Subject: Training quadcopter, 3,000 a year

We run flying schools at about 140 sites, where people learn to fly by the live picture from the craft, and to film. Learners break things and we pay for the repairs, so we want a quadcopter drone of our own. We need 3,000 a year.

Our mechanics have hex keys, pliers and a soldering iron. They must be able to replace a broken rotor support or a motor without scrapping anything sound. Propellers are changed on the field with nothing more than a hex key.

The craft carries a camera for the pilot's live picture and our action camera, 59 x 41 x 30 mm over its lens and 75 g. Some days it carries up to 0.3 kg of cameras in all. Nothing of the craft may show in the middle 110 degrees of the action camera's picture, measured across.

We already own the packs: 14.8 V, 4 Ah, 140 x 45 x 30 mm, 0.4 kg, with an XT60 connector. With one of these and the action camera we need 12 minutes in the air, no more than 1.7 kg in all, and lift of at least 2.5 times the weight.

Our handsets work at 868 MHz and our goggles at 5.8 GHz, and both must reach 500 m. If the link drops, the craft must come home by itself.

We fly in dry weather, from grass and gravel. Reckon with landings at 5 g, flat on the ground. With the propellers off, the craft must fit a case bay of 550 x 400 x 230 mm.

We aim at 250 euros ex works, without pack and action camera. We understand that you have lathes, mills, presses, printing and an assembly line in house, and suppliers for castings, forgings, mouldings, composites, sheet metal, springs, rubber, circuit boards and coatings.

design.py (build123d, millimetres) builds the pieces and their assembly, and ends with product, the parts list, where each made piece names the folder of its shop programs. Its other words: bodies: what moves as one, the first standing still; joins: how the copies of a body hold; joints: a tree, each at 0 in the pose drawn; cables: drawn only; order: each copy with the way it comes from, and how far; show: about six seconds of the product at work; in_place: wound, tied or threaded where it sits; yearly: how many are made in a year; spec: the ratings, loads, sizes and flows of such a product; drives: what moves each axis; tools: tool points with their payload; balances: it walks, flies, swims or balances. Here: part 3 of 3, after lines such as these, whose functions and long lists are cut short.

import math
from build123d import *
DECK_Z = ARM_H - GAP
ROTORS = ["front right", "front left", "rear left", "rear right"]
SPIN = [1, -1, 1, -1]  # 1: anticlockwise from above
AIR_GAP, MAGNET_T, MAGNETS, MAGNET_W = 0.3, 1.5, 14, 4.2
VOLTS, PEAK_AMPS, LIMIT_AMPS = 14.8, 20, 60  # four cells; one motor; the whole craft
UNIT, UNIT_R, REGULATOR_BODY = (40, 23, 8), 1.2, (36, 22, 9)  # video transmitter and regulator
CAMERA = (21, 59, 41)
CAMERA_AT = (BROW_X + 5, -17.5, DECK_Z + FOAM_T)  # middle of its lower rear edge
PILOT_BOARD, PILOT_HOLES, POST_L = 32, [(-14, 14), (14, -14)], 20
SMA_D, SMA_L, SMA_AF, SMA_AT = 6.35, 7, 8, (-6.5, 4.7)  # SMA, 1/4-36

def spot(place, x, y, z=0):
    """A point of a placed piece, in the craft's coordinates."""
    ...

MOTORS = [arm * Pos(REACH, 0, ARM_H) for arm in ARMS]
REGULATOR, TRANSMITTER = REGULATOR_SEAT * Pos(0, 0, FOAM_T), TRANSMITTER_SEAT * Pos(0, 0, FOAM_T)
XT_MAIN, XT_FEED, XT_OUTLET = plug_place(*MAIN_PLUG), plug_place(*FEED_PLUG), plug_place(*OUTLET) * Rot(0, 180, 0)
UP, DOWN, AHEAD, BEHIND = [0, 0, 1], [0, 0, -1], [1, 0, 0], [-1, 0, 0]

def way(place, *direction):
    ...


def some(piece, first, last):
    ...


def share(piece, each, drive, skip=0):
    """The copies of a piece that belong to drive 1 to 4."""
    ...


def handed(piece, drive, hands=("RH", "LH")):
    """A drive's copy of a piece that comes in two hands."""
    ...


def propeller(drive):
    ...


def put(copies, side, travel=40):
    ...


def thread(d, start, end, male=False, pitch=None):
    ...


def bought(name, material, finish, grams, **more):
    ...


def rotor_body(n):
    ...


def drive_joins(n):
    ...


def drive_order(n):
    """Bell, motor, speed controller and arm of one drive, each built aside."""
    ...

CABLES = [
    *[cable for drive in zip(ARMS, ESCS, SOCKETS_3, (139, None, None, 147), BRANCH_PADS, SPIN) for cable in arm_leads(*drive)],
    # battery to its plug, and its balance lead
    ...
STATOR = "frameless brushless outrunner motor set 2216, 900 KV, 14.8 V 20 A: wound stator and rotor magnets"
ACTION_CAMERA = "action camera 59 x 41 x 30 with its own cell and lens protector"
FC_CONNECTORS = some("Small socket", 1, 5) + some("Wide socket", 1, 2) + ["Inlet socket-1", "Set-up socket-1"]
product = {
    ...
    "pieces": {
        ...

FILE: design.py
        "Magnet": bought(STATOR, "neodymium, nickel plated", "nickel", 0.75),
        "Transistor": bought("MOSFET CSD17577Q5A, 30 V 60 A, SON 5 x 6", "epoxy", "black plastic", 0.1),
        "Capacitor": bought("polymer electrolytic capacitor 330 uF 25 V, 16 milliohm, 4.6 A ripple, 8 x 12", "aluminium", "dark blue plastic", 1),
        "Bullet socket": bought("bullet connector 3.5 mm, female, 50 A", "brass", "gold", 0.7),
        "Bullet plug": bought("bullet connector 3.5 mm, male, 50 A, sleeved", "brass", "black plastic", 0.7),
        "Sleeve": bought("heat-shrink sleeve, 38 flat x 76", "PVC", "#1c1c1e plastic", 2, flexible=True),
        **{tie: bought("black outdoor zip tie, 3 wide, 150 long", "pa66", "black plastic", 0.45, flexible=True) for tie in ("Arm tie", "Inner tie", "Outer tie")},
        **{tie: bought("black outdoor zip tie, 3 wide, 100 long", "pa66", "black plastic", 0.2, flexible=True) for tie in ("Aerial tie", "Main tie")},
        "Main fuse": bought("surface-mount fuse 80 A, 32 V", "ceramic", "beige", 1.2),
        "Nose switch": bought("slide switch, one pole, surface mount", "nylon", "black plastic", 0.5),
        "Battery": bought("lithium polymer battery pack 4S, 14.8 V, 4000 mAh, 30 C, with balance lead", "pouch cells in shrink film", "#24262b plastic", 400),
        "Battery strap": bought("hook-and-loop strap 20 x 200", "fabric", "black fabric", 4),
        "Camera strap": bought("hook-and-loop strap 6 x 180", "fabric", "dark grey fabric", 1),
        "Power plug": bought("XT60 cable plug, male, 60 A", "nylon", "#e3b723 plastic", 3.5),
        "Power socket": bought("XT60 cable plug, female, 60 A", "nylon", "#e3b723 plastic", 3.5),
        "Balance plug": bought("JST XH cable plug, 5 poles", "nylon", "light grey plastic", 0.5),
        "Small socket": bought("JST GH board socket BM03B-GHS-TBT, 1 A", "nylon", "ivory plastic", 0.15),
        "Inlet socket": bought("JST GH board socket BM04B-GHS-TBT, 1 A", "nylon", "ivory plastic", 0.18),
        "Wide socket": bought("JST GH board socket BM06B-GHS-TBT, 1 A", "nylon", "ivory plastic", 0.25),
        "Small plug": bought("JST GH cable plug GHR-03V-S", "PBT", "white plastic", 0.1),
        "Inlet plug": bought("JST GH cable plug GHR-04V-S", "PBT", "white plastic", 0.13),
        "Wide plug": bought("JST GH cable plug GHR-06V-S", "PBT", "white plastic", 0.2),
        "Header": bought("pin header 1x2, 2.54 mm pitch, surface mount", "brass and nylon", "black plastic", 0.15),
        "Set-up socket": bought("USB Micro-B board socket Molex 105017-0001", "stainless steel", "nickel", 0.3),
        "Receiver": bought("radio control receiver 868 MHz with telemetry, 5 V 0.4 W", "cased board", "black plastic", 18),
        "Aerial": bought("V dipole aerial 868 MHz for a radio control receiver, with coaxial lead", "wire and sleeve", "black plastic", 6),
        "Regulator": bought("switching regulator (BEC) with status lamp, 7 to 26 V in, 5 V 3 A out", "cased board", "#4a4e52 plastic", 16),
        "Mast rod": bought("square pultruded carbon rod 4 x 4 x 46", "carbon fibre", "black plastic", 1),
        "Patch antenna": bought("ceramic patch antenna 25 x 25 x 2, 1575 MHz, pin-fed and self-adhesive", "ceramic", "beige", 5),
        "Video transmitter": bought("video transmitter 5.8 GHz with microphone, 7 to 12 V 3 W", "sleeved board", "#33342e plastic", 20,
                                    threads=[thread(SMA_D, [UNIT[0] / 2 + SMA_L, *SMA_AT], [UNIT[0] / 2, *SMA_AT], True, 0.7)]),
        "Video antenna": bought("mushroom antenna 5.8 GHz, SMA plug", "coaxial cable and ABS", "#262021 plastic", 12, threads=[thread(SMA_D, [-5, 0, 0], [0, 0, 0], False, 0.7)]),
        "Action camera": bought(ACTION_CAMERA, "PC", "#3c3d45 plastic", 66),
        "Camera front": bought(ACTION_CAMERA, "PC", "#d4d4d2 plastic", 6),
        "Lens protector": bought(ACTION_CAMERA, "PC and glass", "#59636b plastic", 3),
        "Camera plug": bought("angled mini USB cable plug for video out", "PVC", "black plastic", 2),
        "Pilot camera": bought("board camera 32 x 32 with M12 lens, 7 to 12 V 1 W", "board and lens", "black plastic", 16),
        "Camera post": bought("hexagon standoff M2 x 20, female-female, 4 across flats, nylon", "nylon", "black plastic", 0.3, threads=[thread(2, [0, 0, 0], [0, 0, POST_L])]),
    },
    "bodies": {"frame": ["Lower plate-1"], **{f"{name} rotor": rotor_body(n) for n, name in enumerate(ROTORS, 1)}},
    # Every screw in a metal thread is set with medium threadlocker, for which there is no join; the spinner nuts tighten with the drag
    "joins": [
        *[join for n in range(1, 5) for join in drive_joins(n)],
        *[[socket, "Flight board-1", "solder"] for socket in FC_CONNECTORS],
        *[[socket, "Video supply-1", "solder"] for socket in some("Small socket", 6, 8)],
        *[[part, "Upper plate-1", "solder"] for part in (*some("Wide socket", 3, 4), "Nose switch-1")],
        *[[header, board, "solder"] for header in some("Header", 1, 4) for board in ("Lower plate-1", "Video supply-1")],
        # The plugs without a latch, bullets and USB too, hold by their sprung contacts
        *[[f"{plug}-{k}", f"{socket}-{k}", join] for plug, socket, join, count in (
            ("Small plug", "Small socket", "snap", 9), ("Inlet plug", "Inlet socket", "snap", 1), ("Wide plug", "Wide socket", "snap", 4),
            ("Power plug", "Power socket", "press", 2)) for k in range(1, count + 1)],
        ["Camera plug-1", "Action camera-1", "press"], ["Lens protector-1", "Action camera-1", "press"],
        ["Small socket-9", "Lower plate-1", "solder"], ["Main fuse-1", "Lower plate-1", "solder"], ["Main tie-1", "Lower plate-1", "tie"], ["Camera plate-1", "Lower plate-1", "solder"], ["Patch antenna-1", "Puck board-1", "solder"],
        # The pads are cut from self-adhesive foam tape and rubber sheet
        *[[pad, other, "glue"] for pad, *others in (
            ("Flight pad-1", "Lower plate-1", "Flight tray-1"), ("Receiver pad-1", "Upper plate-1", "Receiver-1"), ("Unit pad-1", "Arm-1", "Regulator-1"),
            ("Unit pad-2", "Arm-2", "Video transmitter-1"), ("Puck pad-1", "Mast head-1", "Puck dish-1"), ("Camera pad-1", "Lower plate-1"),
            ("Back pad-1", "Action camera-1"), ("Battery pad-1", "Lower plate-1"), ("Battery buffer-1", "Lower plate-1")) for other in others],
        ["Mast rod-1", "Mast foot-1", "glue"], ["Mast rod-1", "Mast head-1", "glue"], ["Puck board-1", "Puck dish-1", "glue"],
        # Straps close by hook and loop, zip ties by their pawls
        *[[strap, other, "tie"] for strap, *others in (
            ("Battery strap-1", "Battery-1", "Lower plate-1"), ("Camera strap-1", "Camera front-1", "Lower plate-1"),
            ("Camera strap-2", "Camera front-1", "Lower plate-1"), ("Aerial tie-1", "Aerial-1", "Aerial post-1"),
            ("Inner tie-1", "Video transmitter-1", "Arm-2"), ("Outer tie-1", "Video transmitter-1", "Arm-2")) for other in others],
    ],
    "joints": [{"name": name, "type": "hinge", "on": "frame", "moves": f"{name} rotor", "at": spot(motor, 0, 0), "axis": UP} for name, motor in zip(ROTORS, MOTORS)],
    # 900 rpm/V is 0.0106 N m an ampere: 0.15 N m at 15 A, 0.2 N m at 20 A. A propeller lifts 3.7 N at 5,000 rpm in hover, and 13 N at 9,500 rpm.
    "drives": [{"joint": name, "by": [f"Stator core-{n}", share("Magnet", MAGNETS, n)[0]], "rated": 0.15, "peak": 0.2, "speed": 57000, "brake": False} for n, name in enumerate(ROTORS, 1)],
    "tools": [{"on": "Lower plate-1", "at": [CAMERA_AT[0] + CAMERA[0] / 2, CAMERA_AT[1], DECK_Z], "payload_kg": 0.3}],
    "balances": True,  # it flies
    # Rails
    #   14.8 V, 12 to 16 A in flight, 60 A at most: battery > XT60 > 12 AWG main lead > 80 A fuse > 0.5 milliohm shunt > copper of the lower plate.
    #     Pulling the XT60 isolates the drives; the nose switch keeps them off meanwhile. The accessory outlet has a 5 A fuse.
    #   5 V, 3 A: lower plate > 3 A fuse > XT60 in the waist > regulator > four-pole inlet of the flight controller, and from it to the puck and, through the upper plate, to the receiver.
    #   12 V, 1 A: lower plate > 2 A fuse > video supply board > pilot camera and video transmitter. It sags to 11.3 V on an empty pack.
    # Loads
    #   Motors 1 to 4, 20 A at peak: each on its own 30 A speed controller by three 18 AWG phase leads with 3.5 mm bullets; no brakes or encoders.
    #     All four controllers commutate alike: the leads of motors 1 and 3 go to phases A, B, C, those of the clockwise motors 2 and 4 to A, C, B.
    #   Speed controllers: a 16 AWG pair from the pads at the arm's root, and a signal lead from flight controller sockets 1 to 4.
    #     Each has 12 V of its own for the gates, a suppressor diode, and two capacitors that bear 9.2 A against the 8.3 A of ripple at peak. None cuts back by itself.
    #   Pack sensor: divider (1:11) and shunt amplifier (28 mV an ampere) on the lower plate, three-core lead to the flight controller's fifth small socket.
    #     The flight controller scales the throttle so that no motor gets over 13.2 V (9,500 rpm, 20 A), and eases all four together at 60 A (46 N, three times the weight).
    #     A flight pack has no cut-off: at 14 V the controller warns by the status lamp and by telemetry, and at 13.2 V it lands on all four rotors.
    #   Gyro, accelerometer and barometer: on the flight board. Satellite receiver and compass: six-core lead to its rear socket.
    #   Receiver: four-core lead (5 V, ground, control, telemetry) > latched socket > tracks of the upper plate > latched socket > six-core lead to its front socket.
    #   Nose switch: tracks of the upper plate > the outer two poles of the same front socket and lead. Closed, it lets the handset start the motors;
    #     open or broken, it keeps all four off. The flight controller reads it only while they stand, and after power-up must read it open before closed counts.
    #   Set-up and firmware: USB socket in the open left waist, with a TVS array on its data lines and its 5 V; the boot button lies under the hatch.
    #   Action camera: its own cell; its video goes by the USB lead to the video supply's selector.
    "cables": CABLES,  # the signal pairs and the balance, puck and USB leads are each drawn as one round cable
    "order": [
        *[step for n in range(1, 5) for step in drive_order(n)],
        {"group": "flight board", "steps": [{"put": ["Flight board-1"]}, put(FC_CONNECTORS, UP)]},
        {"group": "flight controller", "steps": [{"put": ["Flight tray-1"]}, put("@flight board", UP), put("Flight lid-1", UP), put(some("Case screw", 1, 4), UP)]},
        {"group": "video supply", "steps": [{"put": ["Video supply-1"]}, put(some("Small socket", 6, 8), UP)]},
        {"group": "pilot camera", "steps": [
            {"put": ["Camera plate-1"]}, put(some("Camera post", 1, 2), BEHIND), put(some("Camera screw", 1, 2), AHEAD), put("Pilot camera-1", BEHIND), put(some("Camera screw", 3, 4), BEHIND)]},
        {"group": "puck board", "steps": [{"put": ["Puck board-1"]}, put("Patch antenna-1", UP)]},
        {"group": "puck", "steps": [{"put": ["Puck dish-1"]}, put("@puck board", UP), put("Puck dome-1", UP), put(some("Puck screw", 1, 3), DOWN)]},
        {"group": "roof", "steps": [
            {"put": ["Upper plate-1"]}, put([*some("Wide socket", 3, 4), "Nose switch-1"], UP), put(["Mast foot-1", "Aerial post-1"], UP), put(some("Mast screw", 1, 3), DOWN),
            put("Receiver pad-1", UP), put("Receiver-1", UP)]},
        {"group": "action camera", "steps": [{"put": ["Action camera-1", "Camera front-1", "Lens protector-1"]}, put("Back pad-1", BEHIND), put("Camera plug-1", [0, 1, 0])]},
        {"put": ["Lower plate-1"]}, put([*some("Header", 1, 4), "Small socket-9", "Main fuse-1"], UP), put("@video supply", UP), put(some("Spacer", 1, 8), UP), put(some("Spacer screw", 1, 8), DOWN),
        put(["Battery pad-1", "Battery buffer-1"], UP),
        *[step for n in range(1, 5) for step in (put(f"@arm {n}", UP, 60), put(share("Arm screw", 2, n), DOWN))],
        put(["Flight pad-1", "Camera pad-1"], UP), put("@flight controller", UP), put([*some("Small plug", 1, 9), "Inlet plug-1", "Wide plug-2"], UP), put("@pilot camera", UP, 45),
        put(["Power plug-1", "Power socket-2", "Power socket-3"], UP), put("Power plug-2", AHEAD, 10),
        {"put": ["Main tie-1"], "in_place": "tied"},
        put("@roof", UP), put(some("Arm screw", 9, 24) + some("Spacer screw", 9, 16), UP), put(some("Wide plug", 3, 4), UP),
        put("Mast rod-1", UP), put("Mast head-1", UP), put("Puck pad-1", UP), put("@puck", UP), put("Wide plug-1", UP),
        put("Aerial-1", UP), {"put": ["Aerial tie-1"], "in_place": "tied"},
        put("Unit pad-1", way(REGULATOR, *UP)), put("Regulator-1", way(REGULATOR, *UP)),
        put("Unit pad-2", way(TRANSMITTER, *UP)), put("Video transmitter-1", way(TRANSMITTER, *UP)), put("Video antenna-1", way(TRANSMITTER, *AHEAD), 8),
        {"put": ["Inner tie-1", "Outer tie-1"], "in_place": "tied"},
        {"put": ["@action camera"], "path": [[0, -5, 0], [40, 0, 0]]}, {"put": some("Camera strap", 1, 2), "in_place": "threaded"},
        put("Battery-1", BEHIND, 170), put("Balance plug-1", [0, 1, 0]), {"put": ["Battery strap-1"], "in_place": "threaded"},
        # Each propeller is first balanced on a mandrel by sanding the back of its heavier blade, which is not drawn
        put([propeller(n) for n in range(1, 5)], UP), put(some("Propeller washer", 1, 4), UP), put([handed("Spinner nut", n) for n in range(1, 5)], UP),
        {"put": ["Power socket-1"], "path": [way(XT_MAIN, -9, 0, 0), [0, -40, 0]]},
    ],
    "show": [{"move": {name: 360 * spin * turn for name, spin, turn in zip(ROTORS, SPIN, turns)}, "seconds": 1.2, "steady": True}
             for turns in ((1, 1, 1, 1), (4, 4, 4, 4), (6, 6, 8, 8), (8, 10, 12, 10), (12, 12, 16, 12))],
    "spec": {"grams": 1490, "volts": VOLTS, "watts": 240, "run_hours": 0.2},
}
